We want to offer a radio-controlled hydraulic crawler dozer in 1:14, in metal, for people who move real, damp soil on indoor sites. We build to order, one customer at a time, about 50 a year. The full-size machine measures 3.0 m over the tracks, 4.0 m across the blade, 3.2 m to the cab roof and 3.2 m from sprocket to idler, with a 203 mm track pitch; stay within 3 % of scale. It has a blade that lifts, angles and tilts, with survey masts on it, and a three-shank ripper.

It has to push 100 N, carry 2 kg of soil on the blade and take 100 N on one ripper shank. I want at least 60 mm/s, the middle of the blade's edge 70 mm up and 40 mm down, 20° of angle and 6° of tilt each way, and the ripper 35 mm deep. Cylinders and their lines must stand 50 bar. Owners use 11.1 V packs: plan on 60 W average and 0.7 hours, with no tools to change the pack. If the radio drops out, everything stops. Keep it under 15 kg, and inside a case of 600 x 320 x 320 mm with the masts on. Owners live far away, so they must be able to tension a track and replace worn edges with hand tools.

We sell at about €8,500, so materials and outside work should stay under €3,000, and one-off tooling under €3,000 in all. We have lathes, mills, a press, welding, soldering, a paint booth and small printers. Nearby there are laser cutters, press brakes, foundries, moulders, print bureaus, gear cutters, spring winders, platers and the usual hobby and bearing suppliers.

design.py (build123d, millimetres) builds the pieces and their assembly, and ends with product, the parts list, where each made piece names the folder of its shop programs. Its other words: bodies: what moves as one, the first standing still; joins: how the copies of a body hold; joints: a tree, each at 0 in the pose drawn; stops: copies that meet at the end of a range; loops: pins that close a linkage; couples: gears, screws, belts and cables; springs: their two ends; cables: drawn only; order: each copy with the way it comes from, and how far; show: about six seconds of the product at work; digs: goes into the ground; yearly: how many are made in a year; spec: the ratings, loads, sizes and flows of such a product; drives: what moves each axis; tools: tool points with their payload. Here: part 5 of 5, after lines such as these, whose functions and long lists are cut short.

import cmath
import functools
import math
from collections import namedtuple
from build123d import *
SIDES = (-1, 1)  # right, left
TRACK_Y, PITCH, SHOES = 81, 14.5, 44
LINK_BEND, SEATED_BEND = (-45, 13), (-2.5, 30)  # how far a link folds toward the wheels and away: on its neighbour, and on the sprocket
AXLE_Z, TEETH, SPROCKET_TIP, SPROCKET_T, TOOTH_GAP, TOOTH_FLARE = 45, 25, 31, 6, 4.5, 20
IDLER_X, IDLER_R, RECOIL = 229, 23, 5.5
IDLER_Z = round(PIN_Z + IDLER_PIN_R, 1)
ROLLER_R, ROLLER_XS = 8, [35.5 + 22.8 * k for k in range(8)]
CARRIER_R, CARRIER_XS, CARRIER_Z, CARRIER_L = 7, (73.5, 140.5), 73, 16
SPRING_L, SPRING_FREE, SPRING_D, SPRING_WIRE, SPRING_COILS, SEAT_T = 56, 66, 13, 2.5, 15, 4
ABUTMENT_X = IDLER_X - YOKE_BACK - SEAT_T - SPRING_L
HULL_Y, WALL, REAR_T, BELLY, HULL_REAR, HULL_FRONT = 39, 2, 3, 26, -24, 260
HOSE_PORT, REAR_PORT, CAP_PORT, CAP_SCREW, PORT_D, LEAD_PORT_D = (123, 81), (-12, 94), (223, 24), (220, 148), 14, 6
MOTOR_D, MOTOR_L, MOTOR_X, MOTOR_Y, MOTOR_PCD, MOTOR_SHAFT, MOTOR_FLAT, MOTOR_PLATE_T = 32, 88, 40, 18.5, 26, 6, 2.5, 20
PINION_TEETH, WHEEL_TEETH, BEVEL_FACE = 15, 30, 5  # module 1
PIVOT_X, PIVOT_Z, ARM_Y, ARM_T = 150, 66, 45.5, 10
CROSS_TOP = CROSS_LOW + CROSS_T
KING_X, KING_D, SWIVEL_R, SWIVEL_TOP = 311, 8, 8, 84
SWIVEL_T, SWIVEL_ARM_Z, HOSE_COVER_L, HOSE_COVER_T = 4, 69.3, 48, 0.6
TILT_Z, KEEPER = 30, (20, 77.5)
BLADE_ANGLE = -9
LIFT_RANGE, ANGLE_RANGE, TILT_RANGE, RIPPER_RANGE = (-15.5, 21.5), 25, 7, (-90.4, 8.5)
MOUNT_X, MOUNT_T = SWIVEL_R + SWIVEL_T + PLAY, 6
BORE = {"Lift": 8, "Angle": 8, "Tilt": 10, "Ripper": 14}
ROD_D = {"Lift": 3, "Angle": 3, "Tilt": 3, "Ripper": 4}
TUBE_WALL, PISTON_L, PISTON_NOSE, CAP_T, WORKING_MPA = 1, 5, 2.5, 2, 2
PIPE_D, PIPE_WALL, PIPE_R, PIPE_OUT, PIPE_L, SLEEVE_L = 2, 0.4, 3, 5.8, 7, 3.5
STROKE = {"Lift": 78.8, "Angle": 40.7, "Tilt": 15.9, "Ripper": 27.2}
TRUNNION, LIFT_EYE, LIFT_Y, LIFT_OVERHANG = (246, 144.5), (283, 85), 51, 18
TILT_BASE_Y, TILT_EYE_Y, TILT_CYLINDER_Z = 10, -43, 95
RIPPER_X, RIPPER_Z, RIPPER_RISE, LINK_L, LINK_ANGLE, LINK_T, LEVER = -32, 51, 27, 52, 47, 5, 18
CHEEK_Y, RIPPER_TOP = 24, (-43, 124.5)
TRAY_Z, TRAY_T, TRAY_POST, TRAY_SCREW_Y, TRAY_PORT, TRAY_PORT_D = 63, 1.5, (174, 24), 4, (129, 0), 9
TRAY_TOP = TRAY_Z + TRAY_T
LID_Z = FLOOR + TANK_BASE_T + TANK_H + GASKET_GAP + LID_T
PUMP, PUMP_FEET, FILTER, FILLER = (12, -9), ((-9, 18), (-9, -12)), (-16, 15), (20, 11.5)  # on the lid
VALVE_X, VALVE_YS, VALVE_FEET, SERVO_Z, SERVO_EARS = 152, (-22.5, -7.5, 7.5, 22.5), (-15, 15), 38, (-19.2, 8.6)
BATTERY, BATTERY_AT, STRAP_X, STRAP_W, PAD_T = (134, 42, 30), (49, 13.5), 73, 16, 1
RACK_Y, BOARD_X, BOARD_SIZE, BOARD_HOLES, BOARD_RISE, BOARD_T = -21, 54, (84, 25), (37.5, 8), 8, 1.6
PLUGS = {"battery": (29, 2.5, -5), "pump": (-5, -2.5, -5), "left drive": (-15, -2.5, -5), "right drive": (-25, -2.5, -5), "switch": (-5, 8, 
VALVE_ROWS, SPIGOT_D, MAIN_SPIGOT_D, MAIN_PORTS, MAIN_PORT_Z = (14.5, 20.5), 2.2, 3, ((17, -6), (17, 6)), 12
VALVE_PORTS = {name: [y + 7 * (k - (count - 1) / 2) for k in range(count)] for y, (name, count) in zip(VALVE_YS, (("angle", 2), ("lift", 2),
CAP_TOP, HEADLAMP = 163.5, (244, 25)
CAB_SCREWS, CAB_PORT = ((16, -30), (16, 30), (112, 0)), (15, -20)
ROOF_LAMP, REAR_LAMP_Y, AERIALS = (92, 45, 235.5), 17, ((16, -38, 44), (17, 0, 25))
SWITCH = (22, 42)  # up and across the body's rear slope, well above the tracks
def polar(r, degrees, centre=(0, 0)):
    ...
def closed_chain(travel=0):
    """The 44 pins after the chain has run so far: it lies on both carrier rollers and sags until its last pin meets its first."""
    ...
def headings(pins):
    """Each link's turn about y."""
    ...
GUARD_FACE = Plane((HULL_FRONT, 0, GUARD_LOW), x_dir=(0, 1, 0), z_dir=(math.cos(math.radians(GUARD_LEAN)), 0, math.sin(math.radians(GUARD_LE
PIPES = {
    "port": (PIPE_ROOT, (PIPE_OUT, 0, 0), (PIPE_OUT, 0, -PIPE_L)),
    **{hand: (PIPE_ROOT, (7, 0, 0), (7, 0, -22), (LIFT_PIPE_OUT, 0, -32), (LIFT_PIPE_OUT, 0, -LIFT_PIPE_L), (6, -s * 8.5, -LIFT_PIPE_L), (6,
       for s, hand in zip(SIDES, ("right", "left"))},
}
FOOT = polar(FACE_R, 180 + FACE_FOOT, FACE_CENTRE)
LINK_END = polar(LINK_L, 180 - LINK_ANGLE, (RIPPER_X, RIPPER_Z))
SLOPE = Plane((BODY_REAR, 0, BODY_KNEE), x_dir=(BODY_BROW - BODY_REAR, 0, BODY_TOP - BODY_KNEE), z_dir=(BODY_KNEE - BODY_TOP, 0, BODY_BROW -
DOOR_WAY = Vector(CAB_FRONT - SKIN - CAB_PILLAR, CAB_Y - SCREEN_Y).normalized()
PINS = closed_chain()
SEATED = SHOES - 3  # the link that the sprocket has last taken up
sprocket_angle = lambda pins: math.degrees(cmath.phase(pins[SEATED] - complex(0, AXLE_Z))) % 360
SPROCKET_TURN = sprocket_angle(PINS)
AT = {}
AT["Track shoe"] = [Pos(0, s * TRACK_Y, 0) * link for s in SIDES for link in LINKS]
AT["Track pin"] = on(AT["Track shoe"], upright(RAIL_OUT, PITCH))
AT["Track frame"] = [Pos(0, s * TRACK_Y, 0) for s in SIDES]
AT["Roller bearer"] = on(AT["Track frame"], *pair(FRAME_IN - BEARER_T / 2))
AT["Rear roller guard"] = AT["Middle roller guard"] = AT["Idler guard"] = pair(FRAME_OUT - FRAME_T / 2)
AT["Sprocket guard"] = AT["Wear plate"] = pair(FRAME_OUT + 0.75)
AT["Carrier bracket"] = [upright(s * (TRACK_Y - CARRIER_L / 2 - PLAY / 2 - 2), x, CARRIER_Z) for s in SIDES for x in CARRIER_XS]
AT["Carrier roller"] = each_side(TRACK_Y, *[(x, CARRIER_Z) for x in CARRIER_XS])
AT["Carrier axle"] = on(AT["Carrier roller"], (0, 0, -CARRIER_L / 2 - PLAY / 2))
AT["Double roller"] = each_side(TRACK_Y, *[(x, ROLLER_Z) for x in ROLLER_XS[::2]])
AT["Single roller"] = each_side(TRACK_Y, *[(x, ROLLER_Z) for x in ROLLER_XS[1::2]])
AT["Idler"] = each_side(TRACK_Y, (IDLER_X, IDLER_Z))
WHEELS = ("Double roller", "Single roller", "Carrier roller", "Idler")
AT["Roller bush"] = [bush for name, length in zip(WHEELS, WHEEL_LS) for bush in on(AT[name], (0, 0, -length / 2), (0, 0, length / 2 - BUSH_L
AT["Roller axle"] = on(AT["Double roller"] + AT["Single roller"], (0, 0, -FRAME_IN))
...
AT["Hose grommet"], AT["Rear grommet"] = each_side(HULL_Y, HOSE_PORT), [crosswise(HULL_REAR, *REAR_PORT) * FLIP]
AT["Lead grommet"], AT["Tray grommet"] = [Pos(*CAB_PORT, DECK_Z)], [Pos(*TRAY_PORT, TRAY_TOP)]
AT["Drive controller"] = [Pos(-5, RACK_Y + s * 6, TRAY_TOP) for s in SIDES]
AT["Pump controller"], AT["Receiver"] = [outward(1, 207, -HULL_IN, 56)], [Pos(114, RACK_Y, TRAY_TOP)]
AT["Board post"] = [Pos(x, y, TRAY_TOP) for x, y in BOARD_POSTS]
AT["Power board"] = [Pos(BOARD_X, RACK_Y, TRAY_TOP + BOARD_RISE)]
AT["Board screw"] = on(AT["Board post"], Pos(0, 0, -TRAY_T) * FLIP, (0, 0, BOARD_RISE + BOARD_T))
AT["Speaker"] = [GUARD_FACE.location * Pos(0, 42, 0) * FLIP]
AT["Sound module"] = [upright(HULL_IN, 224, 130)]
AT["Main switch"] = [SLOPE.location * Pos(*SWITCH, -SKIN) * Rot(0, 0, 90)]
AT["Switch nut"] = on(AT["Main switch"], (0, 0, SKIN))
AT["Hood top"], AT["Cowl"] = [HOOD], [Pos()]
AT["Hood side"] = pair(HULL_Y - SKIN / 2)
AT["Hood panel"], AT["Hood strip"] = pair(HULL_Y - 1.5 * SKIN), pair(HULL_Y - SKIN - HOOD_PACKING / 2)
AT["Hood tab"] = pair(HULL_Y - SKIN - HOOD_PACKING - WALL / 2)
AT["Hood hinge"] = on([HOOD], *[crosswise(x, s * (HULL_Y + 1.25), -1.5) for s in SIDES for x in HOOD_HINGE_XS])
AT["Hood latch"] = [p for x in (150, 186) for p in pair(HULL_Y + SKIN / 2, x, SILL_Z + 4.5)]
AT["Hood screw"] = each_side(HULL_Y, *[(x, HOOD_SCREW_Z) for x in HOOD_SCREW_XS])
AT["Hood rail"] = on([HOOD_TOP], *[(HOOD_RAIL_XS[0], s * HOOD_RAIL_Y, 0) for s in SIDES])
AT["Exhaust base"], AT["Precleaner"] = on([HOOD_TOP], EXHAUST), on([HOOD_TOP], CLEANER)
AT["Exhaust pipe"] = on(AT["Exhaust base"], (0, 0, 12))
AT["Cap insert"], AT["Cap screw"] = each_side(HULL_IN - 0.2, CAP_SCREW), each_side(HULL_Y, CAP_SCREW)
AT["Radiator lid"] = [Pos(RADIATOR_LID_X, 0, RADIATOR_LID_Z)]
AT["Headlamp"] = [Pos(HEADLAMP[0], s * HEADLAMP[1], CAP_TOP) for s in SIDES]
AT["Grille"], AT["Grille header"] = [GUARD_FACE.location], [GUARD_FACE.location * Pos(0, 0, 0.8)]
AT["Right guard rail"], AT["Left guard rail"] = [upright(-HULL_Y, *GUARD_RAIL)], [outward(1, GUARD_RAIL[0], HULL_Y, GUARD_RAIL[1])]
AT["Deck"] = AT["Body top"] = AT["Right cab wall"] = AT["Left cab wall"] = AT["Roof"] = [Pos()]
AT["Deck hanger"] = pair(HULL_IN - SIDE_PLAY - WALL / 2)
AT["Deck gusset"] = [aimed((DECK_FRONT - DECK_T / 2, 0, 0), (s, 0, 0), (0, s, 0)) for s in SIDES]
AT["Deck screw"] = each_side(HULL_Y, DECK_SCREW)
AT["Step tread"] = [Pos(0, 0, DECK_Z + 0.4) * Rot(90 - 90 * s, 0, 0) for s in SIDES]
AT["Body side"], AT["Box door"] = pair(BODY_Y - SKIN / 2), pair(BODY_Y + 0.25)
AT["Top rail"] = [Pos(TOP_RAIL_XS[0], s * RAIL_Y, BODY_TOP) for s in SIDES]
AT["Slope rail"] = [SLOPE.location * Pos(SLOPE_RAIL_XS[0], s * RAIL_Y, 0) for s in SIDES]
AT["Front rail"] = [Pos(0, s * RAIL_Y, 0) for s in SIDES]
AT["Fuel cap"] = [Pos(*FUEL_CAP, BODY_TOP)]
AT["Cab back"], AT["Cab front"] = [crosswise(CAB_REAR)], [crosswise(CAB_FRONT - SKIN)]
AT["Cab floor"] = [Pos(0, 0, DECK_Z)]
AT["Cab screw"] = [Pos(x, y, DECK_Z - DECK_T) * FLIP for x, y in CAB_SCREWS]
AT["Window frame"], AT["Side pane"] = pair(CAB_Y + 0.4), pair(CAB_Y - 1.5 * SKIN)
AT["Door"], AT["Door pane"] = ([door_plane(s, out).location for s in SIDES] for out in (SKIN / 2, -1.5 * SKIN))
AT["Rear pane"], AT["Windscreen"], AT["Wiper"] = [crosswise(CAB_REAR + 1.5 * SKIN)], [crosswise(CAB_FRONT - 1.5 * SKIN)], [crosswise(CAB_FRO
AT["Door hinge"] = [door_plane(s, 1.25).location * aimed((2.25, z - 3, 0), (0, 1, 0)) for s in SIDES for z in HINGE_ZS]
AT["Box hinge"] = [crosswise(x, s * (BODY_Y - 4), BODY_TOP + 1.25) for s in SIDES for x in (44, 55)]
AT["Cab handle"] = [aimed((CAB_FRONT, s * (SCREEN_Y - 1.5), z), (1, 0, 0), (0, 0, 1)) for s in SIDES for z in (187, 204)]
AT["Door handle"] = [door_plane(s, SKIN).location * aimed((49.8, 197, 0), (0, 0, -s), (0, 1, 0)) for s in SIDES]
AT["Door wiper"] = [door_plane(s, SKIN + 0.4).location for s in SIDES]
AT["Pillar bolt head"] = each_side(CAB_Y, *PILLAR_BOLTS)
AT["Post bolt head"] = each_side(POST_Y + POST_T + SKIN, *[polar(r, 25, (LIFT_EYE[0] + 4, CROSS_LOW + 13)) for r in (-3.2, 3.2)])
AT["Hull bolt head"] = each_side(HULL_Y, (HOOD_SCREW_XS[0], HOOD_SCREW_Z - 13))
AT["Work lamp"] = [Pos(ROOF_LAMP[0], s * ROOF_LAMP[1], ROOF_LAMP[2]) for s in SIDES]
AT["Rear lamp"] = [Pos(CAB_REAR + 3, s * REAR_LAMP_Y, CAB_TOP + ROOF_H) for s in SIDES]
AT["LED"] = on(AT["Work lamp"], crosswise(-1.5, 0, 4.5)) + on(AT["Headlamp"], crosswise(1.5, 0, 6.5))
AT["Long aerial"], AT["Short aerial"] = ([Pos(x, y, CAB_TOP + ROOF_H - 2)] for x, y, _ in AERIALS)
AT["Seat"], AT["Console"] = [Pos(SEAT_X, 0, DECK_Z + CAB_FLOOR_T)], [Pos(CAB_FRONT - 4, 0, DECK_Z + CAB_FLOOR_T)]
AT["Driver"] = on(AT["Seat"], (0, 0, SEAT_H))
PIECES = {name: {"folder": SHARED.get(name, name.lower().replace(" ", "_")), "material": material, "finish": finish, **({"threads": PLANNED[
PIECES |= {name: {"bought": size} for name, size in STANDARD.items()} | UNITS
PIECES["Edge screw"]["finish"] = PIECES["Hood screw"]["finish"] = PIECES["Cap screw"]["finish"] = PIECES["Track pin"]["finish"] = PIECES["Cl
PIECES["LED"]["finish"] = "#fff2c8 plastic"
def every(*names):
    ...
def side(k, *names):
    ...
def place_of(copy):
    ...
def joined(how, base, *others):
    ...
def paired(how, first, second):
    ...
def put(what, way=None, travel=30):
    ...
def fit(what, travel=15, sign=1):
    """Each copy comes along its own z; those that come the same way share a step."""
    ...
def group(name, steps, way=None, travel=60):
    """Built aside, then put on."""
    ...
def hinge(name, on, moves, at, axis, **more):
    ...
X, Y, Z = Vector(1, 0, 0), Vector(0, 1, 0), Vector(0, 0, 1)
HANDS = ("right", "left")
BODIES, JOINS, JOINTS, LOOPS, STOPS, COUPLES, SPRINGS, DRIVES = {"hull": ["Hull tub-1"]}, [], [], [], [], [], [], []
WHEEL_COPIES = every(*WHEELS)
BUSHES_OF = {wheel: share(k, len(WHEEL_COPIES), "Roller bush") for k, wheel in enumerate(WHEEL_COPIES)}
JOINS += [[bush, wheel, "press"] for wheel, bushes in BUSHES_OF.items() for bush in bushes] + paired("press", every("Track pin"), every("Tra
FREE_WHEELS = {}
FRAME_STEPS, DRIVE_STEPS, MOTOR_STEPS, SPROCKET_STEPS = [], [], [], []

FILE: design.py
for k, (s, hand) in enumerate(zip(SIDES, HANDS)):
    one, out, frame = (lambda name: f"{name}-{k + 1}"), Y * s, f"Track frame-{k + 1}"
    rollers, bearers = side(k, "Double roller", "Single roller"), side(k, "Roller bearer")
    axles = [every("Roller axle")[WHEEL_COPIES.index(roller)] for roller in rollers]
    inner, outer = side(k, "Bearing inner"), side(k, "Bearing outer")

    BODIES[f"{hand} sprocket"] = side(k, "Output shaft", "Bearing inner", "Sprocket", "Sprocket key", "Hub cover", "Hub screw", "Hub bolt", "Bevel wheel", "Cross pin")
    BODIES[f"{hand} pinion"] = side(k, "Gearmotor shaft", "Bevel pinion", "Pinion bearing inner")
    BODIES[f"{hand} idler yoke"] = side(k, "Idler yoke", "Idler axle", "Idler block", "Block cover", "Block bolt", "Tension rod", "Tension nut", "Stop nut", "Spring seat", "Stop sleeve")
    JOINTS += [hinge(f"{hand} track", "hull", f"{hand} sprocket", (0, s * TRACK_Y, AXLE_Z), Y), hinge(f"{hand} motor", "hull", f"{hand} pinion", (MOTOR_X, s * MOTOR_Y, AXLE_Z), X),
               {"name": f"{hand} recoil", "type": "slide", "on": "hull", "moves": f"{hand} idler yoke", "at": [IDLER_X, s * TRACK_Y, IDLER_Z], "axis": [1, 0, 0], "range": [-RECOIL, 0]}]
    # The stop nut holds the spring's force off the chain, so a thumb slides the abutment to set the sag; its two bolts hold 840 N, nearly three times the idler's load at peak torque.
    STOPS += [{"joint": f"{hand} recoil", "at": -RECOIL, "between": side(k, "Stop sleeve", "Spring abutment")}, {"joint": f"{hand} recoil", "at": 0, "between": side(k, "Stop nut", "Spring abutment")}]
    COUPLES.append({"follows": f"{hand} motor", "drive": f"{hand} track", "ratio": -s * WHEEL_TEETH / PINION_TEETH, "between": [one("Bevel pinion"), one("Bevel wheel")]})
    SPRINGS.append({"copy": one("Recoil spring"), "from": ["hull", [ABUTMENT_X, s * TRACK_Y, IDLER_Z]], "to": [f"{hand} idler yoke", [ABUTMENT_X + SPRING_L, s * TRACK_Y, IDLER_Z]]})
    DRIVES.append({"joint": f"{hand} track", "by": [one("Gearmotor"), one("Gearmotor shaft")], "rated": 3, "peak": 4.2, "speed": 144})  # at 11.1 V; the controller's current limit sets the peak
    for wheel in side(k, *WHEELS):
        name = wheel.lower().replace("-", " ")
        BODIES[name] = [wheel, *BUSHES_OF[wheel]]
        JOINTS.append(hinge(name, f"{hand} idler yoke" if wheel == one("Idler") else "hull", name, place_of(wheel).position, Y))
        FREE_WHEELS[name] = {"I": IDLER_R, "C": CARRIER_R}.get(wheel[0], ROLLER_R)
        FRAME_STEPS.append({"group": name, "steps": [put(wheel), *[put(bush, out * way, 12) for bush, way in zip(BUSHES_OF[wheel], SIDES)]]})

    # The chain: each link turns on the pin of the one before, and the last pin closes the loop.
    links, ways = [f"{hand} link {n + 1}" for n in range(SHOES)], headings(PINS)
    for n in [*range(SEATED, SHOES), *range(SEATED)]:
        shoe, bent_by = side(k, "Track shoe")[n], (ways[n] - ways[n - 1] + 180) % 360 - 180
        BODIES[links[n]] = [shoe, side(k, "Track pin")[n]]
        below, swing = (f"{hand} sprocket", SEATED_BEND) if n == SEATED else (links[n - 1], [limit - bent_by for limit in LINK_BEND])
        JOINTS.append(hinge(links[n], below, links[n], place_of(shoe).position, Y, range=[round(limit, 1) for limit in swing], limp=True))
    LOOPS.append({"between": [links[SEATED - 1], links[SEATED]], "at": list(place_of(side(k, "Track shoe")[SEATED]).position), "axis": list(Y)})

    JOINS += joined("weld", frame, side(k, "Roller bearer", "Rear roller guard", "Middle roller guard", "Idler guard", "Sprocket guard", "Wear plate", "Carrier bracket", "Frame lug"))
    JOINS += joined("solder", frame, side(k, "Frame ledge", "Cap foot")) + paired("solder", side(k, "Guard rib"), side(k, "Rear roller guard") * 2 + side(k, "Middle roller guard") * 4)
    JOINS += joined("press", "Motor plate-1", side(k, "Pinion bearing outer")) + joined("press", one("Bevel pinion"), side(k, "Pinion bearing inner"))
    JOINS += [[axle, bearer, "press"] for axle in axles for bearer in bearers] + joined("press", one("Idler axle"), one("Idler yoke"), one("Idler block"))
    JOINS += joined("press", one("Drive housing"), outer, one("Shaft seal")) + joined("press", one("Output shaft"), inner, one("Sprocket key")) + joined("press", one("Cross pin"), one("Bevel wheel"), one("Output shaft"))
    wheel_groups = lambda wheels: [f"@{wheel.lower().replace('-', ' ')}" for wheel in wheels]
    FRAME_STEPS += [{"group": f"{hand} yoke", "steps": [put(one("Idler yoke")), put(one("Tension rod"), -X, 100), put(one("Tension nut"), X, 10),
                                                        *[put(one(name), -X, 100) for name in ("Spring seat", "Stop sleeve", "Recoil spring", "Spring abutment", "Stop nut")], put(wheel_groups([one("Idler")]), X, 60)]}]
    FRAME_STEPS += group(f"{hand} track frame", [
        put(frame), put(bearers, -Z), put(side(k, "Carrier bracket"), Z), put(one("Frame lug"), -out), put(side(k, "Rear roller guard", "Middle roller guard", "Idler guard"), out),
        put(side(k, "Sprocket guard", "Wear plate"), out), put(side(k, "Frame ledge", "Cap foot"), out), put(side(k, "Guard rib"), out),
        put(f"@{hand} yoke", X, 170), put(side(k, "Clamp washer"), Z), *fit(side(k, "Clamp bolt")), put(one("Idler axle"), out, 50),
        put(one("Idler block"), out), put(one("Block cover"), out), *fit(side(k, "Block bolt")), *[put(name, -Z) for name in wheel_groups(rollers)], put(axles, -out, 45),
        *[put(name, out) for name in wheel_groups(side(k, "Carrier roller"))], *fit(side(k, "Carrier axle"), 30)], out, 70)
    FRAME_STEPS += [put(one("Lug screw"), -Z), put(one("Stub cap"), out), *fit(side(k, "Cap bolt"))]

    # No press force passes through a bearing's balls. Shaft and pinion each take their first bearing by its inner ring, and go into their seat by its outer ring;
    # a flat ram then drives the second bearing by both rings, while a stepped anvil backs the shaft and its housing, or the pinion and the plate.
    inboard, outboard = zip(inner, outer)
    shaft_steps = group(f"{hand} shaft with bearing", [put(one("Output shaft")), put(list(outboard), -out, 50)], out, 55)
    DRIVE_STEPS += group(f"{hand} final drive", [put(one("Drive housing")), *shaft_steps, put(list(inboard), -out), put(one("Shaft seal"), out)], out, 30)
    DRIVE_STEPS += [*fit(side(k, "Housing screw"), 40), {"put": [one("Bevel wheel")], "path": [[0, -15 * s, 0], [0, 0, 90]]}, *fit([one("Cross pin")], 20, -1), *fit([one("Sprocket key")], 5)]
    near, far = zip(side(k, "Pinion bearing inner"), side(k, "Pinion bearing outer"))
    MOTOR_STEPS += group(f"{hand} pinion with bearing", [put(one("Bevel pinion")), put(list(near), X)], -X, 30)
    MOTOR_STEPS += [put(one("Bearing spacer"), X), put(list(far), X), put(one("Motor ring"), X), put(side(k, "Gearmotor", "Gearmotor shaft"), X)]
    SPROCKET_STEPS += [put(one("Sprocket"), out), put(one("Hub cover"), out), *fit(side(k, "Hub screw", "Hub bolt"))]

CYLINDER_NAMES = ("right lift", "left lift", "right angle", "left angle", "tilt", "ripper")
CYLINDER_ENDS = (("hull", "push frame"),) * 2 + (("push frame", "swivel"),) * 2 + (("swivel", "blade"), ("hull", "ripper arm"))
CYLINDER_STEPS = []
BODIES["lift barrels"] = every("Cross shaft", "Lift fork", "Trunnion screw", "Trunnion collar")
JOINTS.append(hinge("lift trunnion", "hull", "lift barrels", (TRUNNION[0], 0, TRUNNION[1]), Y))
for k, (name, (kind, base, end, axis, *_), (below, above), out, built) in enumerate(zip(CYLINDER_NAMES, CYLINDERS, CYLINDER_ENDS, OUT, BUILT)):
    lift, way = kind == "Lift", (end - base).normalized()
    tube, cap, head, gland, guide, seal, piston, ring, piston_rod, eye = (built[part] for part in ("tube", "cap", "head", "gland", "guide", "seal", "piston", "ring", "rod", "rod eye"))
    bosses, pipes, nipples, clips = (built[part] for part in ("bosses", "pipes", "nipples", "clips"))
    barrel, fitting = ("lift barrels", f"Trunnion collar-{k + 1}") if lift else (f"{name} barrel", built["base eye"])
    BODIES[barrel] = BODIES.get(barrel, []) + [tube, cap, head, gland, guide, seal, *bosses, *pipes, *nipples, *clips] + ([] if lift else [fitting])
    BODIES[f"{name} rod"] = [piston_rod, piston, ring, eye]
    JOINTS += [] if lift else [hinge(f"{name} base", below, barrel, base, axis)]
    JOINTS.append({"name": f"{name} stroke", "type": "slide", "on": barrel, "moves": f"{name} rod", "at": list(end), "axis": list(way), "range": [-out, STROKE[kind] - out]})
    STOPS += [{"joint": f"{name} stroke", "at": at, "between": [piston, other]} for at, other in ((-out, cap), (STROKE[kind] - out, guide))]
    LOOPS.append({"between": [f"{name} rod", above], "at": list(end), "axis": list(axis)})
    # A barrel is silver-soldered whole, with its bosses, clips and pipes, before any seal comes near it.
    JOINS += joined("solder", tube, cap, head, clips, [fitting] if lift else []) + joined("solder", pipes[1], clips) + paired("solder", bosses + pipes + nipples, [tube, head] + bosses + pipes) + [[guide, gland, "press"]]
    pull = WORKING_MPA * math.pi / 4 * (BORE[kind] ** 2 - ROD_D[kind] ** 2)  # the weaker way; the seals take a tenth
    DRIVES.append({"joint": f"{name} stroke", "by": [tube, piston], "rated": round(0.9 * pull), "peak": round(pull), "speed": 30})
    radial = [place_of(pipe).x_axis.direction for pipe in pipes]
    CYLINDER_STEPS += [
        {"group": f"{name} piston", "steps": [put(piston_rod), put(piston, -way), put(ring, -way)]},
        {"group": f"{name} gland", "steps": [put(gland), put(seal, -way), put(guide, -way)]},
        {"group": f"{name} cylinder", "steps": [put(tube), put(cap, -way), *[put(fitting, way)] * lift, put(head, way), *fit(bosses, 5), *[put(clips, radial[1])] * lift, *map(put, pipes, radial), *fit(nipples, 5),
                                                *[put(fitting, -way)] * (not lift), put(f"@{name} piston", way, 100), put(f"@{name} gland", way, 90), put(eye, way)]}]

BODIES |= {
    "push frame": every("Push arm", "Cross member", "Lift post", "Post plate", "Post bolt head", "Hose cover", "Kingpin", "Lift pin", "Lift clip") + ["Eye screw-1", "Eye screw-3"],
    "swivel": every("Swivel tube", "Swivel plate", "Swivel arm") + ["Eye screw-2", "Eye screw-4", "Eye screw-5"],
    "blade": every("Blade face", "Blade back", "Blade end", "Blade mount", "Spill plate", "Cylinder shield", "Mast shelf", "Lifting eye", "Cutting edge", "End bit", "Edge screw", "Tilt pin", "Keeper screw", "Tilt boss",
                   "Mast post", "Mast clamp", "Long mast", "Short mast", "Mast disc") + ["Eye screw-6"],
    "ripper arm": every("Lower link", "Link web", "Lever pin", "Lever spacer") + [f"Link screw-{k}" for k in (1, 2, 5, 6)],
    "ripper beam": every("Beam plate", "Beam tube", "Beam cap", "Shank holder", "Shank", "Shank pin", "Shank clip"),
    **{f"{hand} upper link": [f"Upper link-{k + 1}", *side(k, "Link screw")[2:]] for k, hand in enumerate(HANDS)},
}
# Oil moves the four working axes, and holds them when their valves are shut
# The track frames are held rigid, without the full-size machine's swing on an equaliser bar
JOINTS += [
    hinge("blade lift", "hull", "push frame", (PIVOT_X, 0, PIVOT_Z), -Y, range=list(LIFT_RANGE), holds_by="load"),
    hinge("blade angle", "push frame", "swivel", (KING_X, 0, CROSS_TOP), Z, range=[-ANGLE_RANGE - BLADE_ANGLE, ANGLE_RANGE - BLADE_ANGLE]),
    hinge("blade tilt", "swivel", "blade", on_swivel(MOUNT_X, 0, TILT_Z), FORWARD, range=[-TILT_RANGE, TILT_RANGE]),
    hinge("ripper lift", "hull", "ripper arm", (RIPPER_X, 0, RIPPER_Z), Y, range=list(RIPPER_RANGE), holds_by=["Ripper ring-1", "Ripper tube-1"]),
    hinge("ripper wrist", "ripper arm", "ripper beam", (LINK_END[0], 0, LINK_END[1]), Y),
    *[hinge(f"{hand} upper link", "hull", f"{hand} upper link", (RIPPER_X, s * CHEEK_Y, RIPPER_Z + RIPPER_RISE), Y) for s, hand in zip(SIDES, HANDS)],
]
LOOPS += [{"between": [f"{hand} upper link", "ripper beam"], "at": [LINK_END[0], s * CHEEK_Y, LINK_END[1] + RIPPER_RISE], "axis": [0, 1, 0]} for s, hand in zip(SIDES, HANDS)]
# Each of the four working axes ends where a piston meets its cap or its rod's guide.
RANGES = {joint["name"]: joint.get("range") for joint in JOINTS}
for joint, *ends in (("blade lift", ("Piston-1", "Rod guide-1"), ("Piston-1", "Plain cap-1")), ("blade angle", ("Piston-3", "Stud cap-1"), ("Piston-4", "Stud cap-2")),
                     ("blade tilt", ("Tilt piston-1", "Tilt cap-1"), ("Tilt piston-1", "Rod guide-5")), ("ripper lift", ("Ripper piston-1", "Ripper guide-1"), ("Ripper piston-1", "Ripper cap-1"))):
    STOPS += [{"joint": joint, "at": at, "between": list(between)} for at, between in zip(RANGES[joint], ends)]

# Load-bearing steel is TIG welded, cylinders, bosses and the blade's mount are silver-soldered, and rails and thin trim soft-soldered.
# Doors, hinges, latches, wipers, aerials, exhaust and rear lamps are scale dummies, fixed in place
JOINS += joined("weld", "Hull tub-1", every("Rear wall", "Nose plate", "Radiator guard", "Hose guard", "Magnet ledge")) + joined("solder", "Hull tub-1", every("Pivot boss")) + joined("press", "Radiator guard-1", every("Shaft bush"))
JOINS += joined("press", "Cross shaft-1", every("Lift fork")) + joined("weld", "Cross member-1", every("Push arm", "Lift post")) + paired("solder", every("Hose cover"), every("Push arm"))
JOINS += [["Kingpin-1", "Cross member-1", "press"], ["Swivel arm-1", "Swivel plate-1", "weld"]] + joined("weld", "Swivel tube-1", every("Swivel plate", "Swivel arm")) + paired("snap", every("Lift clip"), every("Lift pin"))
JOINS += joined("weld", "Blade face-1", every("Blade back", "Blade end")) + joined("weld", "Blade back-1", every("Blade end", "Spill plate")) + joined("solder", "Blade mount-1", every("Blade back", "Tilt boss"))
JOINS += joined("weld", "Spill plate-1", every("Cylinder shield", "Mast shelf")) + paired("solder", every("Mast post"), every("Mast shelf", "Blade back"))
MAST_COPIES = every("Long mast", "Short mast")  # they stand loose in their clamps, and are lifted out for transport
JOINS += paired("glue", every("Mast clamp"), every("Mast post")) + paired("rests", MAST_COPIES, every("Mast clamp")) + paired("glue", every("Mast disc"), MAST_COPIES)
JOINS += joined("weld", "Ripper bracket-1", every("Ripper cheek")) + joined("weld", "Link web-1", every("Lower link")) + joined("press", "Lever pin-1", every("Lower link")) + joined("press", "Cheek pin-1", every("Ripper cheek"))
OUTER_HOLDERS = ["Shank holder-1", "Shank holder-3"]
JOINS += joined("weld", "Shank holder-2", every("Beam tube")) + paired("weld", every("Beam tube", "Beam cap"), OUTER_HOLDERS * 2) + paired("weld", every("Beam plate"), every("Beam tube")) + paired("snap", every("Shank clip"), every("Shank pin"))
JOINS += [["Tank base-1", "Tank wall-1", "weld"], ["Strainer-1", "Pump-1", "press"], ["Filler plug-1", "Filler neck-1", "press"], ["Radiator lid-1", "Filler plug-1", "glue"]]
JOINS += joined("press", "Valve block-1", every("Lock sleeve")) + paired("press", every("Main lock sleeve"), ["Valve block-1"] * 2 + every("Pump", "Return filter"))
JOINS += joined("glue", "Tray-1", every("Drive controller", "Receiver", "Battery pad")) + [["Pump controller-1", "Hull tub-1", "glue"]] + joined("tie", "Battery strap-1", "Battery-1", "Tray-1")
JOINS += joined("glue", "Radiator guard-1", every("Sound module", "Grille")) + joined("glue", "Grille-1", every("Speaker", "Grille header")) + joined("solder", "Radiator guard-1", every("Right guard rail", "Left guard rail"))
JOINS += joined("glue", "Guard cap-1", every("Headlamp")) + joined("press", "Guard cap-1", every("Cap insert")) + paired("glue", every("LED"), every("Work lamp", "Headlamp"))
JOINS += joined("weld", "Hood top-1", every("Hood side")) + joined("solder", "Hood top-1", every("Hood rail", "Exhaust base", "Precleaner")) + [["Exhaust pipe-1", "Exhaust base-1", "solder"]]
JOINS += paired("solder", every("Hood panel", "Hood strip", "Hood latch"), every("Hood side") * 4) + paired("solder", every("Hood tab"), every("Hood strip")) + joined("glue", "Cowl-1", every("Hood side"))
JOINS += joined("weld", "Deck-1", every("Deck hanger", "Deck gusset", "Body top")) + joined("weld", "Body top-1", every("Body side")) + joined("glue", "Deck-1", every("Step tread"))
JOINS += joined("solder", "Body top-1", every("Top rail", "Slope rail", "Front rail", "Box hinge", "Fuel cap"))
CAB_WALLS = every("Right cab wall", "Left cab wall")
JOINS += [[end, wall, "weld"] for end in every("Cab back", "Cab front", "Cab floor") for wall in CAB_WALLS] + paired("solder", every("Window frame", "Door"), CAB_WALLS * 2)
JOINS += [[knuckle, wall, "solder"] for k, wall in enumerate(CAB_WALLS) for knuckle in side(k, "Door hinge")] + joined("solder", "Cab front-1", every("Cab handle", "Wiper"))
JOINS += paired("glue", every("Side pane", "Door pane", "Rear pane", "Windscreen"), CAB_WALLS * 2 + every("Cab back", "Cab front")) + joined("glue", "Cab floor-1", every("Seat", "Console")) + [["Driver-1", "Seat-1", "glue"]]
JOINS += joined("glue", "Roof-1", CAB_WALLS, every("Work lamp", "Rear lamp", "Long aerial", "Short aerial"))
JOINS += paired("solder", every("Post plate", "Lifting eye", "Box door", "Door handle", "Door wiper"), every("Lift post", "Mast shelf", "Body side", "Door", "Door")) + joined("glue", "Hull tub-1", every("Hull bolt head"))
for k, wall in enumerate(CAB_WALLS):
    JOINS += joined("solder", f"Hood side-{k + 1}", side(k, "Hood hinge")) + joined("glue", wall, side(k, "Pillar bolt head")) + joined("glue", f"Post plate-{k + 1}", side(k, "Post bolt head"))
# Body and cab lift off their four magnets by hand; the battery then lies open under its strap, and is unplugged and taken out to be charged.
JOINS += paired("glue", every("Body magnet"), every("Magnet ledge")) + joined("magnet", "Deck-1", every("Body magnet"))

sideways = lambda *names, travel=30, sign=1: [put(side(k, name), Y * s * sign, travel) for name in names for k, s in enumerate(SIDES)]
DOOR_OUT = [Vector(DOOR_WAY.Y, s * DOOR_WAY.X, 0) for s in SIDES]
# Each welded or soldered unit is drilled, reamed and painted before bushes, seals, glass and screws go in; the order lists only the putting together
ORDER = [
    put("Hull tub-1"), put("Rear wall-1", -X), put("Nose plate-1", X), put("Radiator guard-1", X, 70), *sideways("Pivot boss", "Hose guard", "Magnet ledge"), put("Right guard rail-1", -Y), put("Left guard rail-1", Y),
    *sideways("Shaft bush", "Hull bolt head"), put(every("Body magnet"), Z),
    *[{"put": side(k, "Hose grommet"), "path": [[0, 7 * s, 0], [0, 0, 40]]} for k, s in enumerate(SIDES)], *DRIVE_STEPS, *sideways("Stub shaft"), *fit(every("Stub screw"), 70),
    *group("motors", [put("Motor plate-1"), *MOTOR_STEPS, *fit(every("Motor screw"), 30)], Z)[:1],
    {"put": ["@motors"], "path": [[8, 0, 0], [0, 0, 100]]}, *fit(every("Plate screw")),
    put(every("Bar spacer"), Z, 100), put("Cross bar-1", -Y, 110), *fit(every("Bar screw")), put(every("Tray post"), Z, 100), *fit(every("Post screw")[::2]),
    *group("tank", [put("Tank base-1"), put("Tank wall-1", Z), put("Tank gasket-1", Z),
                    *group("tank lid", [put("Tank lid-1"), put(every("Pump seal", "Sealing ring"), Z), put("Pump-1", Z, 60), *fit(every("Pump screw")), put("Strainer-1", -Z),
                                        put(every("Return filter", "Filler neck"), Z), put(every("Main lock sleeve")[2:], Z)], Z), *fit(every("Tie screw"), 65)], Z, 150), *fit(every("Tank screw")),
    *group("tray", [put("Tray-1"), put(every("Board post", "Tray grommet"), Z), *fit(every("Board screw")[::2]), put(every("Drive controller", "Receiver"), Z), put("Power board-1", Z), *fit(every("Board screw")[1::2]),
                    put("Valve block-1", Z), *fit(every("Valve screw", "Valve nut")), put(every("Valve servo"), Z), *fit(every("Servo screw")), *fit(every("Lock sleeve") + every("Main lock sleeve")[:2], 7)], Z, 100),
    *fit(every("Tray screw") + every("Post screw")[1::2] + every("Rear grommet", "Deck screw")),
    put("Battery pad-1", Z, 60), put("Battery-1", Z, 60), {"put": ["Battery strap-1"], "in_place": "tied"}, put("Pump controller-1", Z, 110), put("Sound module-1", Z, 40),
    *group("grille", [put("Grille-1"), put("Grille header-1", X), put("Speaker-1", -X)], GUARD_FACE.z_dir),
    *CYLINDER_STEPS, put("Cross shaft-1", -Y, 100), *sideways("Lift fork"), put("@right lift cylinder", -Y), put("@left lift cylinder", Y), *fit(every("Trunnion screw"), 25),
    *group("push frame", [put("Cross member-1"), put(every("Push arm"), -X), *sideways("Lift post", "Post plate", "Post bolt head"), put(every("Hose cover"), Z)])[:1], {"put": ["@push frame"], "path": [[0, 0, -3], [150, 0, 0]]},
    *fit(every("Pivot screw"), 25), put(["@right angle cylinder"], X, 110), put(["@left angle cylinder"], X, 110), *fit(["Eye screw-1", "Eye screw-3"], 25), *fit(every("Lift pin")), put(every("Lift clip"), -X, 8),
    *group("blade", [
        put("Blade back-1"), put("Blade face-1", FORWARD), *[put(f"Blade end-{k + 1}", Z.cross(FORWARD) * s) for k, s in enumerate(SIDES)], put("Blade mount-1", -FORWARD), put("Tilt boss-1", -FORWARD), put("Spill plate-1", Z),
        put(every("Cylinder shield", "Mast shelf"), -FORWARD), put(every("Mast post", "Lifting eye"), Z), *fit(every("Cutting edge", "End bit")), *fit(every("Edge screw")),
        *group("swivel", [put("Swivel tube-1"), put("Swivel arm-1", Z), put("Swivel plate-1", FORWARD)], -FORWARD), *fit(every("Tilt pin", "Keeper screw"), 40)], FORWARD),
    put("Kingpin-1", Z, 100), *[{"put": [screw], "path": [[0, 0, 12], list(Z.cross(FORWARD) * s * 100)]} for s, screw in zip(SIDES, ("Eye screw-2", "Eye screw-4"))],

    put("@tilt cylinder", -FORWARD, 20), *fit(["Eye screw-5", "Eye screw-6"], 16),
    *group("ripper", [
        put("Ripper bracket-1"), put(every("Ripper cheek"), -X), *group("ripper arm", [put("Link web-1"), *sideways("Lower link"), put(every("Lever spacer"), -X), put("@ripper cylinder", Z), put("Lever pin-1", -Y, 50)], -X),
        put(every("Cheek spacer"), Z), put("Cheek pin-1", -Y, 60), put(every("Upper link"), (polar(1, 180 - LINK_ANGLE)[0], 0, polar(1, 180 - LINK_ANGLE)[1]), 60),
        *group("ripper beam", [put("Shank holder-2"), *sideways("Beam tube"), *sideways("Beam plate", travel=50), put("Shank holder-1", -Y), put("Shank holder-3", Y), *sideways("Beam cap"),
                               put(every("Shank"), -Z, 50), put(every("Shank pin"), -Y, 13), put(every("Shank clip"), Z, 8)], -X), *fit(every("Link screw"), 12)], -X), *fit(every("Bracket screw"), 7),
    *SPROCKET_STEPS, *FRAME_STEPS,
    # The shoes are pinned into two chains on the bench
    {"put": every("Track shoe", "Track pin"), "in_place": "wound"},
    *group("guard cap", [put("Guard cap-1"), *fit(every("Cap insert")), put(every("Headlamp"), Z), put(every("LED")[2:], X)])[:1], {"put": ["@guard cap"], "path": [[0, 0, 14], [70, 0, 0]]}, *fit(every("Cap screw"), 7),
    *group("dipstick", [put("Radiator lid-1"), put("Filler plug-1", -Z)], Z, 120),
    *group("hood", [put("Hood top-1"), *sideways("Hood side"), *sideways("Hood panel", "Hood strip", "Hood tab", travel=10, sign=-1), put(every("Hood latch")[::2], -Y), put(every("Hood latch")[1::2], Y), *sideways("Hood hinge"),
                    *fit(every("Hood rail", "Exhaust base", "Precleaner")), *fit(["Exhaust pipe-1"]), put("Cowl-1", -X)])[:1], {"put": ["@hood"], "path": [[0, 0, 12], [-50, 0, 0], [0, 0, 70]]}, *fit(every("Hood screw")),
    *group("body", [
        put("Deck-1"), put(every("Deck hanger", "Deck gusset"), -Z), put(every("Step tread"), Z), put("Body top-1", Z, 50), *fit(every("Top rail", "Slope rail", "Fuel cap")), put(every("Box hinge"), Z), put(every("Front rail"), X + Z), *sideways("Body side", "Box door"),
        {"put": ["Main switch-1"], "path": [list(SLOPE.z_dir * -13), [0, -SWITCH[1], 0], [60, 0, 0], [0, 0, 60]]}, *fit(["Switch nut-1", "Lead grommet-1"]),
        *group("cab", [put("Cab floor-1"), put("Right cab wall-1", -Y), put("Left cab wall-1", Y), put("Cab back-1", -X), put("Cab front-1", X), *sideways("Window frame"),
                       *[put(side(k, name), way) for name in ("Door", "Door hinge", "Door handle", "Door wiper") for k, way in enumerate(DOOR_OUT)], put(every("Cab handle", "Wiper"), X), *sideways("Pillar bolt head"),
                       put(every("Side pane", "Door pane", "Rear pane", "Windscreen"), Z, 110), put(every("Seat", "Console"), Z, 120), put("Driver-1", Z, 120),
                       *group("roof", [put("Roof-1"), put(every("Work lamp", "Rear lamp", "Long aerial", "Short aerial"), Z), put(every("LED")[:2], X)], Z)], Z), *fit(every("Cab screw"))], Z, 80),
    put(every("Mast clamp"), Z), put(MAST_COPIES, Z), put(every("Mast disc"), Z),
]


def lead(d, finish, *runs):
    """Each run is a body and the corners of a way on it, rounded to over three diameters; between runs the cable hangs free."""
    through = []
    for body, *corners in runs:
        corners = [Vector(c) for c in corners]
        ways = [(b - a).normalized() for a, b in zip(corners, corners[1:])]
        stations = [(corners[0], ways[0])]
        for corner, before, after in zip(corners[1:], ways, ways[1:]):
            back = 3.1 * d * math.tan(math.radians(before.get_angle(after) / 2))
            stations += [(corner - before * back, before), (corner + after * back, after)]
        stations.append((corners[-1], ways[-1]))
        stations = [s for s, following in zip(stations, stations[1:]) if (following[0] - s[0]).dot(s[1]) > 0.3] + stations[-1:]
        through += [[body, [round(v, 2) for v in at], [round(v, 3) for v in way]] for at, way in stations]
    return {"d": d, "finish": finish, "through": through}


def hose(*runs, d=3):
    return lead(d, "black plastic", *runs)


def to_pipe(cylinder, port, straight=2):
    """The last run of a hose, onto a cylinder's base pipe (0) or rod side's pipe (1)."""
    copy, name = BUILT[cylinder]["pipes"][port], CYLINDER_NAMES[cylinder]
    *_, before, end = ((place_of(copy) * Pos(p)).position for p in PIPES[copy.split()[0].lower()])
    return "lift barrels" if "lift" in name else f"{name} barrel", end + (end - before).normalized() * straight, end


def from_valve(name, port, x, spigot=0):
    """From a valve's port A (0) or B (1), straight back to x."""
    y, z = VALVE_PORTS[name][spigot], TRAY_TOP + VALVE_ROWS[port]
    return (VALVE_X - 13, y, z), (x, y, z)


def main_hose(port, sleeve, z):
    """From the valve block's pressure (0) or return (1) port, over to the pump or the filter."""
    start, end = ((AT["Main lock sleeve"][k] * Pos(0, 0, 6)).position for k in (port, sleeve))
    return hose(over(tuple(start), tuple(end), z), d=4)


def along_arm(s, across, up):
    """The run through a hose cover."""
    cover = AT["Hose cover"][SIDES.index(s)]
    return [(cover * Pos(x, across, up)).position for x in (0, HOSE_COVER_L)]


def out_of_hull(s, x, z):
    """Through the grommet, so far off its middle, and forward inside the hose guard."""
    return (HOSE_PORT[0] + x, s * (47.5 - x / 2), HOSE_PORT[1] + z), (HOSE_PORT[0] + 12, s * (46.5 - x), HOSE_PORT[1] + z - 0.5)


def pad(plug, pole, z=TRAY_TOP + BOARD_RISE + BOARD_T):
    """A plug's plus (0) or minus (1) pin, or the place between them (0.5)."""
    x, y, pitch = PLUGS[plug]
    return BOARD_X + x, RACK_Y + y + pole * pitch, z


def over(start, end, z):
    """Up from one terminal, across at a height, and down onto another."""
    return "hull", start, (*start[:2], z), (*end[:2], z), end


def slack(y, z):
    """A loop forward and back, which lets the body be stood beside the hull, or its two plugs be pulled."""
    return (95, y, z), (95, y - 9, z)


POLES, SIGNAL, CONTROLLER_TOP, RECEIVER_TOP = ("red rubber", "black rubber"), "#c8a020 rubber", TRAY_TOP + 22, TRAY_TOP + 12
socket = lambda k: (101 + 4 * (k % 2), RACK_Y - 7.5 + 5 * (k // 2), RECEIVER_TOP)
rising = lambda at, z: (at, (*at[:2], z))

# Oil: tank, pump with relief valve (2 MPa, 0.4 L/min), valve block, filter, tank. Centred valves hold the loads and pass the oil back.
#   Lift: port A feeds both base ends and B both rod ends. Angle, crosswise: port A feeds the right base end and the left rod end, B the right rod end and the left base end.
#   Polyamide hoses, 4 x 2.5 for pressure and return and 3 x 1.6 to the cylinders, each end locked by a sleeve; they and the valves are rated for 5 MPa.
#   Behind a shut valve the tracks' full pull raises 1.8 MPa in the ripper at full depth, and 3.6 MPa in the angle cylinders from a blade corner; prying with a corner raises 2.6 MPa in the tilt cylinder.
# Battery rail: 11.1 V from the 5 Ah pack through its XT30 plug, a 15 A fuse and the board's transistor, which the main switch turns on; off, it cuts all drives.
#   right and left gear motor: 2.5 A each from its own 10 A controller, set to limit it to 3.5 A; supply from the board's XT30 plugs, motor leads round the battery and down through the tray
#   pump motor: 4.5 A from the 20 A brushless controller on the hull's wall; supply along that wall, three phase leads to the motor
#   two roof lamps, two headlamps: 18 mA each through resistors on the board; twin leads up the cab's back and under the hood
# 5 V rail: 3 A from the pump controller's regulator, through its three-core lead to the receiver.
#   four valve servos (0.4 A each), the drive controllers' inputs and the sound module (0.3 A) each have a three-core lead from the receiver; the module drives the speaker
# There are no encoders or brakes; on loss of the radio signal the receiver centres all channels.
CABLES = [
    main_hose(0, 2, 146), main_hose(1, 3, 142),
    lead(1.5, SIGNAL, ("hull", (130, -30, 70), (134, -30, 70), (138, -31.6, 73.5), (168, -31.6, 73.5), (178, -34, 52), (190, -34, 52))),
    lead(1.2, SIGNAL, ("hull", *rising(socket(6), 102), (126, 0, 102), (132, 0, 106), (174, 0, 106), (174, 0, 150), (200, 33, 130), (212, 33, 130))),
    lead(1.2, POLES[1], ("hull", *rising(socket(7), 103.5), (125, 0, 103.5), (131, 0, 108), (171, 0, 108), (171, 0, 153), (220, -8, 145), (220, -8, 158), (220, -18, 158))),  # the receiver's aerial, under the nylon cap
    *[lead(1.6, POLES[1], ("hull", (197 + 4 * k, -32.5, 67), (197 + 4 * k, -32.5, LID_Z + 19), (197 + 4 * k, PUMP[1] - 14, LID_Z + 19))) for k in range(3)],
    *[lead(1.5, SIGNAL, ("hull", *rising(socket(k), 102), (124, y, 102), (130, y, 108.5), (VALVE_X - 16.7, y, 108.5))) for k, y in zip((0, 1, 3, 5), VALVE_YS)],
]

for pole, colour in enumerate(POLES):
    s, terminal = SIDES[pole], (AT["Main switch"][0] * Pos(SIDES[pole] * 2.4, 0, -14)).position
    CABLES += [
        lead(2.5, colour, over((104 - 5 * pole, -4, TRAY_TOP + PAD_T + BATTERY[2]), pad("battery", pole), 103)),
        lead(2, colour, ("hull", *rising(pad("pump", pole), 92), (72, -33.7, 92), (100, -33.7, 70 - 2.5 * pole), (136, -33.7, 70 - 2.5 * pole), (144, -33.7, 76 - 2.5 * pole), (168, -33.7, 76 - 2.5 * pole), (178, -34.8, 64 - 4 * pole), (190, -34.8, 64 - 4 * pole))),
        lead(1.2, colour, ("hull", *rising(pad("switch", pole), 101), *slack(-14 - 2 * pole, 101), (-7, -24 - 2 * pole, 101), (-7, -24 - 2 * pole, 119), terminal - SLOPE.z_dir * 8, terminal)),
        lead(1.2, colour, ("hull", (236, 33, 130 + 2 * s), (244, 33, 130 + 2 * s), (244, 4, 113.5 + 2 * s), (251.3 - 0.15 * s, 4, 113.5 + 2 * s))),
        hose(("hull", *from_valve("ripper", pole, 132), (120, REAR_PORT[0] - 1.7 * s, REAR_PORT[1]), (HULL_REAR - 4, REAR_PORT[0] - 1.7 * s, REAR_PORT[1])), to_pipe(5, pole, 0.5)),
        hose(("hull", *from_valve("tilt", pole, HOSE_PORT[0] + 1.7), *out_of_hull(1, 1.7, 1.7 * s)), ("push frame", *along_arm(1, -1.7, 3.6 + 1.7 * s)), ("push frame", (225, 42, 85 + 3.2 * pole), (270, 42, 85 + 3.2 * pole)),
             to_pipe(4, 0) if pole == 0 else ("tilt barrel", on_swivel(-11, 10, TILT_CYLINDER_Z), on_swivel(-11, 0, TILT_CYLINDER_Z), *to_pipe(4, 1, 4)[1:])),
    ]
for k, (s, hand) in enumerate(zip(SIDES, HANDS)):
    y = RACK_Y + 6 * s
    lamp = (ROOF_LAMP[0], s * (ROOF_LAMP[1] - 13))
    CABLES += [
        lead(1.5, SIGNAL, over(socket(2 + 2 * k), (-16, y, CONTROLLER_TOP), 102.5)),
        lead(1.2, POLES[1], ("hull", *rising(pad("roof lamps", 0.5), 98), *slack(-14, 98), (CAB_PORT[0] - 0.6, CAB_PORT[1] + s, 98), (CAB_PORT[0] - 0.6, CAB_PORT[1] + s, 222), (*lamp, 219.5), (*lamp, 233),
                             (ROOF_LAMP[0] - 13, s * (ROOF_LAMP[1] - 3), ROOF_LAMP[2] + 4.5), (ROOF_LAMP[0] - 5.5, s * ROOF_LAMP[1], ROOF_LAMP[2] + 4.5))),
        lead(1.2, POLES[1], ("hull", *rising(pad("headlamps", 0.5), 101), (124, -15, 104), *[(124, 15, 104)] * k, (170, s * 15, 104), (170, s * 15, 144), (HEADLAMP[0] - 3, s * HEADLAMP[1], 144), (HEADLAMP[0] - 3, s * HEADLAMP[1], CAP_TOP + 6))),
    ]
    for pole, colour in enumerate(POLES):
        t, terminal = SIDES[pole], s * MOTOR_Y + SIDES[pole] * 10.75
        rod_end = pole != k  # of an angle cylinder: port B on the right, port A on the left
        CABLES += [
            lead(2, colour, over(pad(f"{hand} drive", pole), (5, y - 2.5 * t, CONTROLLER_TOP), 93.5 + 2.5 * k)),
            lead(1.6, colour, ("hull", *rising((-6, y + 2.5 * t, CONTROLLER_TOP), 98), (20, -14 + 2 * s + t, 98), (TRAY_PORT[0] + 1.5 * s, -14 + 2 * s + t, 98), (TRAY_PORT[0] + 1.5 * s, t, 98), (TRAY_PORT[0] + 1.5 * s, t, 55), (144, t, 55), (144, terminal, AXLE_Z), (MOTOR_X + MOTOR_L + 5, terminal, AXLE_Z))),
            hose(("hull", *from_valve("lift", pole, 119, k), (119, s * 33, 95 + 3.4 * pole), (166 + 1.7 * t, s * 33, 95 + 3.4 * pole), (186, s * 27, 139 - 1.7 * t), (CAP_PORT[0] + 1.7 * t, s * CAP_PORT[1], 139 - 1.7 * t),
                  (CAP_PORT[0] + 1.7 * t, s * CAP_PORT[1], CAP_TOP + 1)), to_pipe(k, pole)),
            hose(("hull", *from_valve("angle", pole, HOSE_PORT[0] - 1.7, k), *out_of_hull(s, -1.7, 1.7 * t)), ("push frame", *along_arm(s, 1.7 * s, 3.6 + 1.7 * t)),
                 (f"{hand} angle barrel", (219, s * 41.2, 80), (261, s * 41.2, 80.5), *to_pipe(2 + k, 1, 3)[1:]) if rod_end else to_pipe(2 + k, 0, 7)),
        ]


def running(travel):
    """Sprockets, wheels and links after both chains have run so far; two pins of each are left to close its loop."""
    pins = closed_chain(travel)
    turn = SPROCKET_TURN - sprocket_angle(pins)
    swings = [(now - was + 180) % 360 - 180 for now, was in zip(headings(pins), headings(PINS))]
    moves = {f"{hand} link {n + 1}": swings[n] - (turn if n == SEATED else swings[n - 1]) for hand in HANDS for n in range(SHOES) if n not in (SHOES // 4, SHOES // 2)}
    return moves | {f"{hand} track": turn for hand in HANDS} | {name: math.degrees(travel / radius) for name, radius in FREE_WHEELS.items()}


WORK_AXES = ("blade lift", "blade angle", "blade tilt", "ripper lift")
WORK = [(0, 0, 0, 0, 0), (1, 18, 0, 0, 0), (2, 18, 30, 6, 0), (3, 12, 9, -5, -25), (4, 0, 9, 0, -41), (2, 12, 0, 0, 0), (0, 0, 0, 0, 0)]  # pitches run, then each axis
SHOW = [{"light": True, "seconds": 0.2}]
for before, after in zip(WORK, WORK[1:]):
    steps = 8 * abs(after[0] - before[0])
    for step in range(1, steps + 1):
        pitches, *angles = (a + (b - a) * step / steps for a, b in zip(before, after))
        moves = dict(zip(WORK_AXES, angles)) | running(pitches * PITCH)
        SHOW.append({"move": {joint: round(value, 3) for joint, value in moves.items()}, "seconds": 1 / steps, "steady": True})

# Oil from the mouth of a cylinder's base pipe to the room behind its piston
FLOWS = [{"of": "oil", "bar": 10 * WORKING_MPA, "in": list((place_of(built["pipes"][0]) * Pos(PIPE_OUT, 0, 0.5 - PIPE_L)).position), "out": list((place_of(built["piston"]) * Pos(0, 0, -2)).position), "bore": 1}
         for built in BUILT[::2]]

product = {
    "name": "Radio-controlled hydraulic crawler dozer, 1:14", "yearly": 50,
    "pieces": PIECES, "bodies": BODIES, "joins": JOINS, "joints": JOINTS, "stops": STOPS, "loops": LOOPS, "couples": COUPLES, "springs": SPRINGS, "drives": DRIVES, "cables": CABLES, "order": ORDER,
    "tools": [{"on": "Cutting edge-1", "at": list(on_swivel(FOOT[0], 0, FOOT[1])), "payload_kg": 2}],
    "digs": every("Shank", "Blade face", "Blade back", "Blade end", "Cutting edge", "End bit"),
    "show": SHOW,
    "spec": {"grams": 13000, "volts": 11.1, "watts": 60, "run_hours": 0.7, "flows": FLOWS,
             "loads": [{"on": "Cutting edge-1", "newtons": 100, "way": [-1, 0, 0]}, {"on": "Shank-2", "newtons": 100, "way": [-1, 0, 0]}, {"in": "Lift tube-1", "bar": 50}, {"in": "Ripper tube-1", "bar": 50}]},  # the tracks' pull; the oil circuit's rating
}
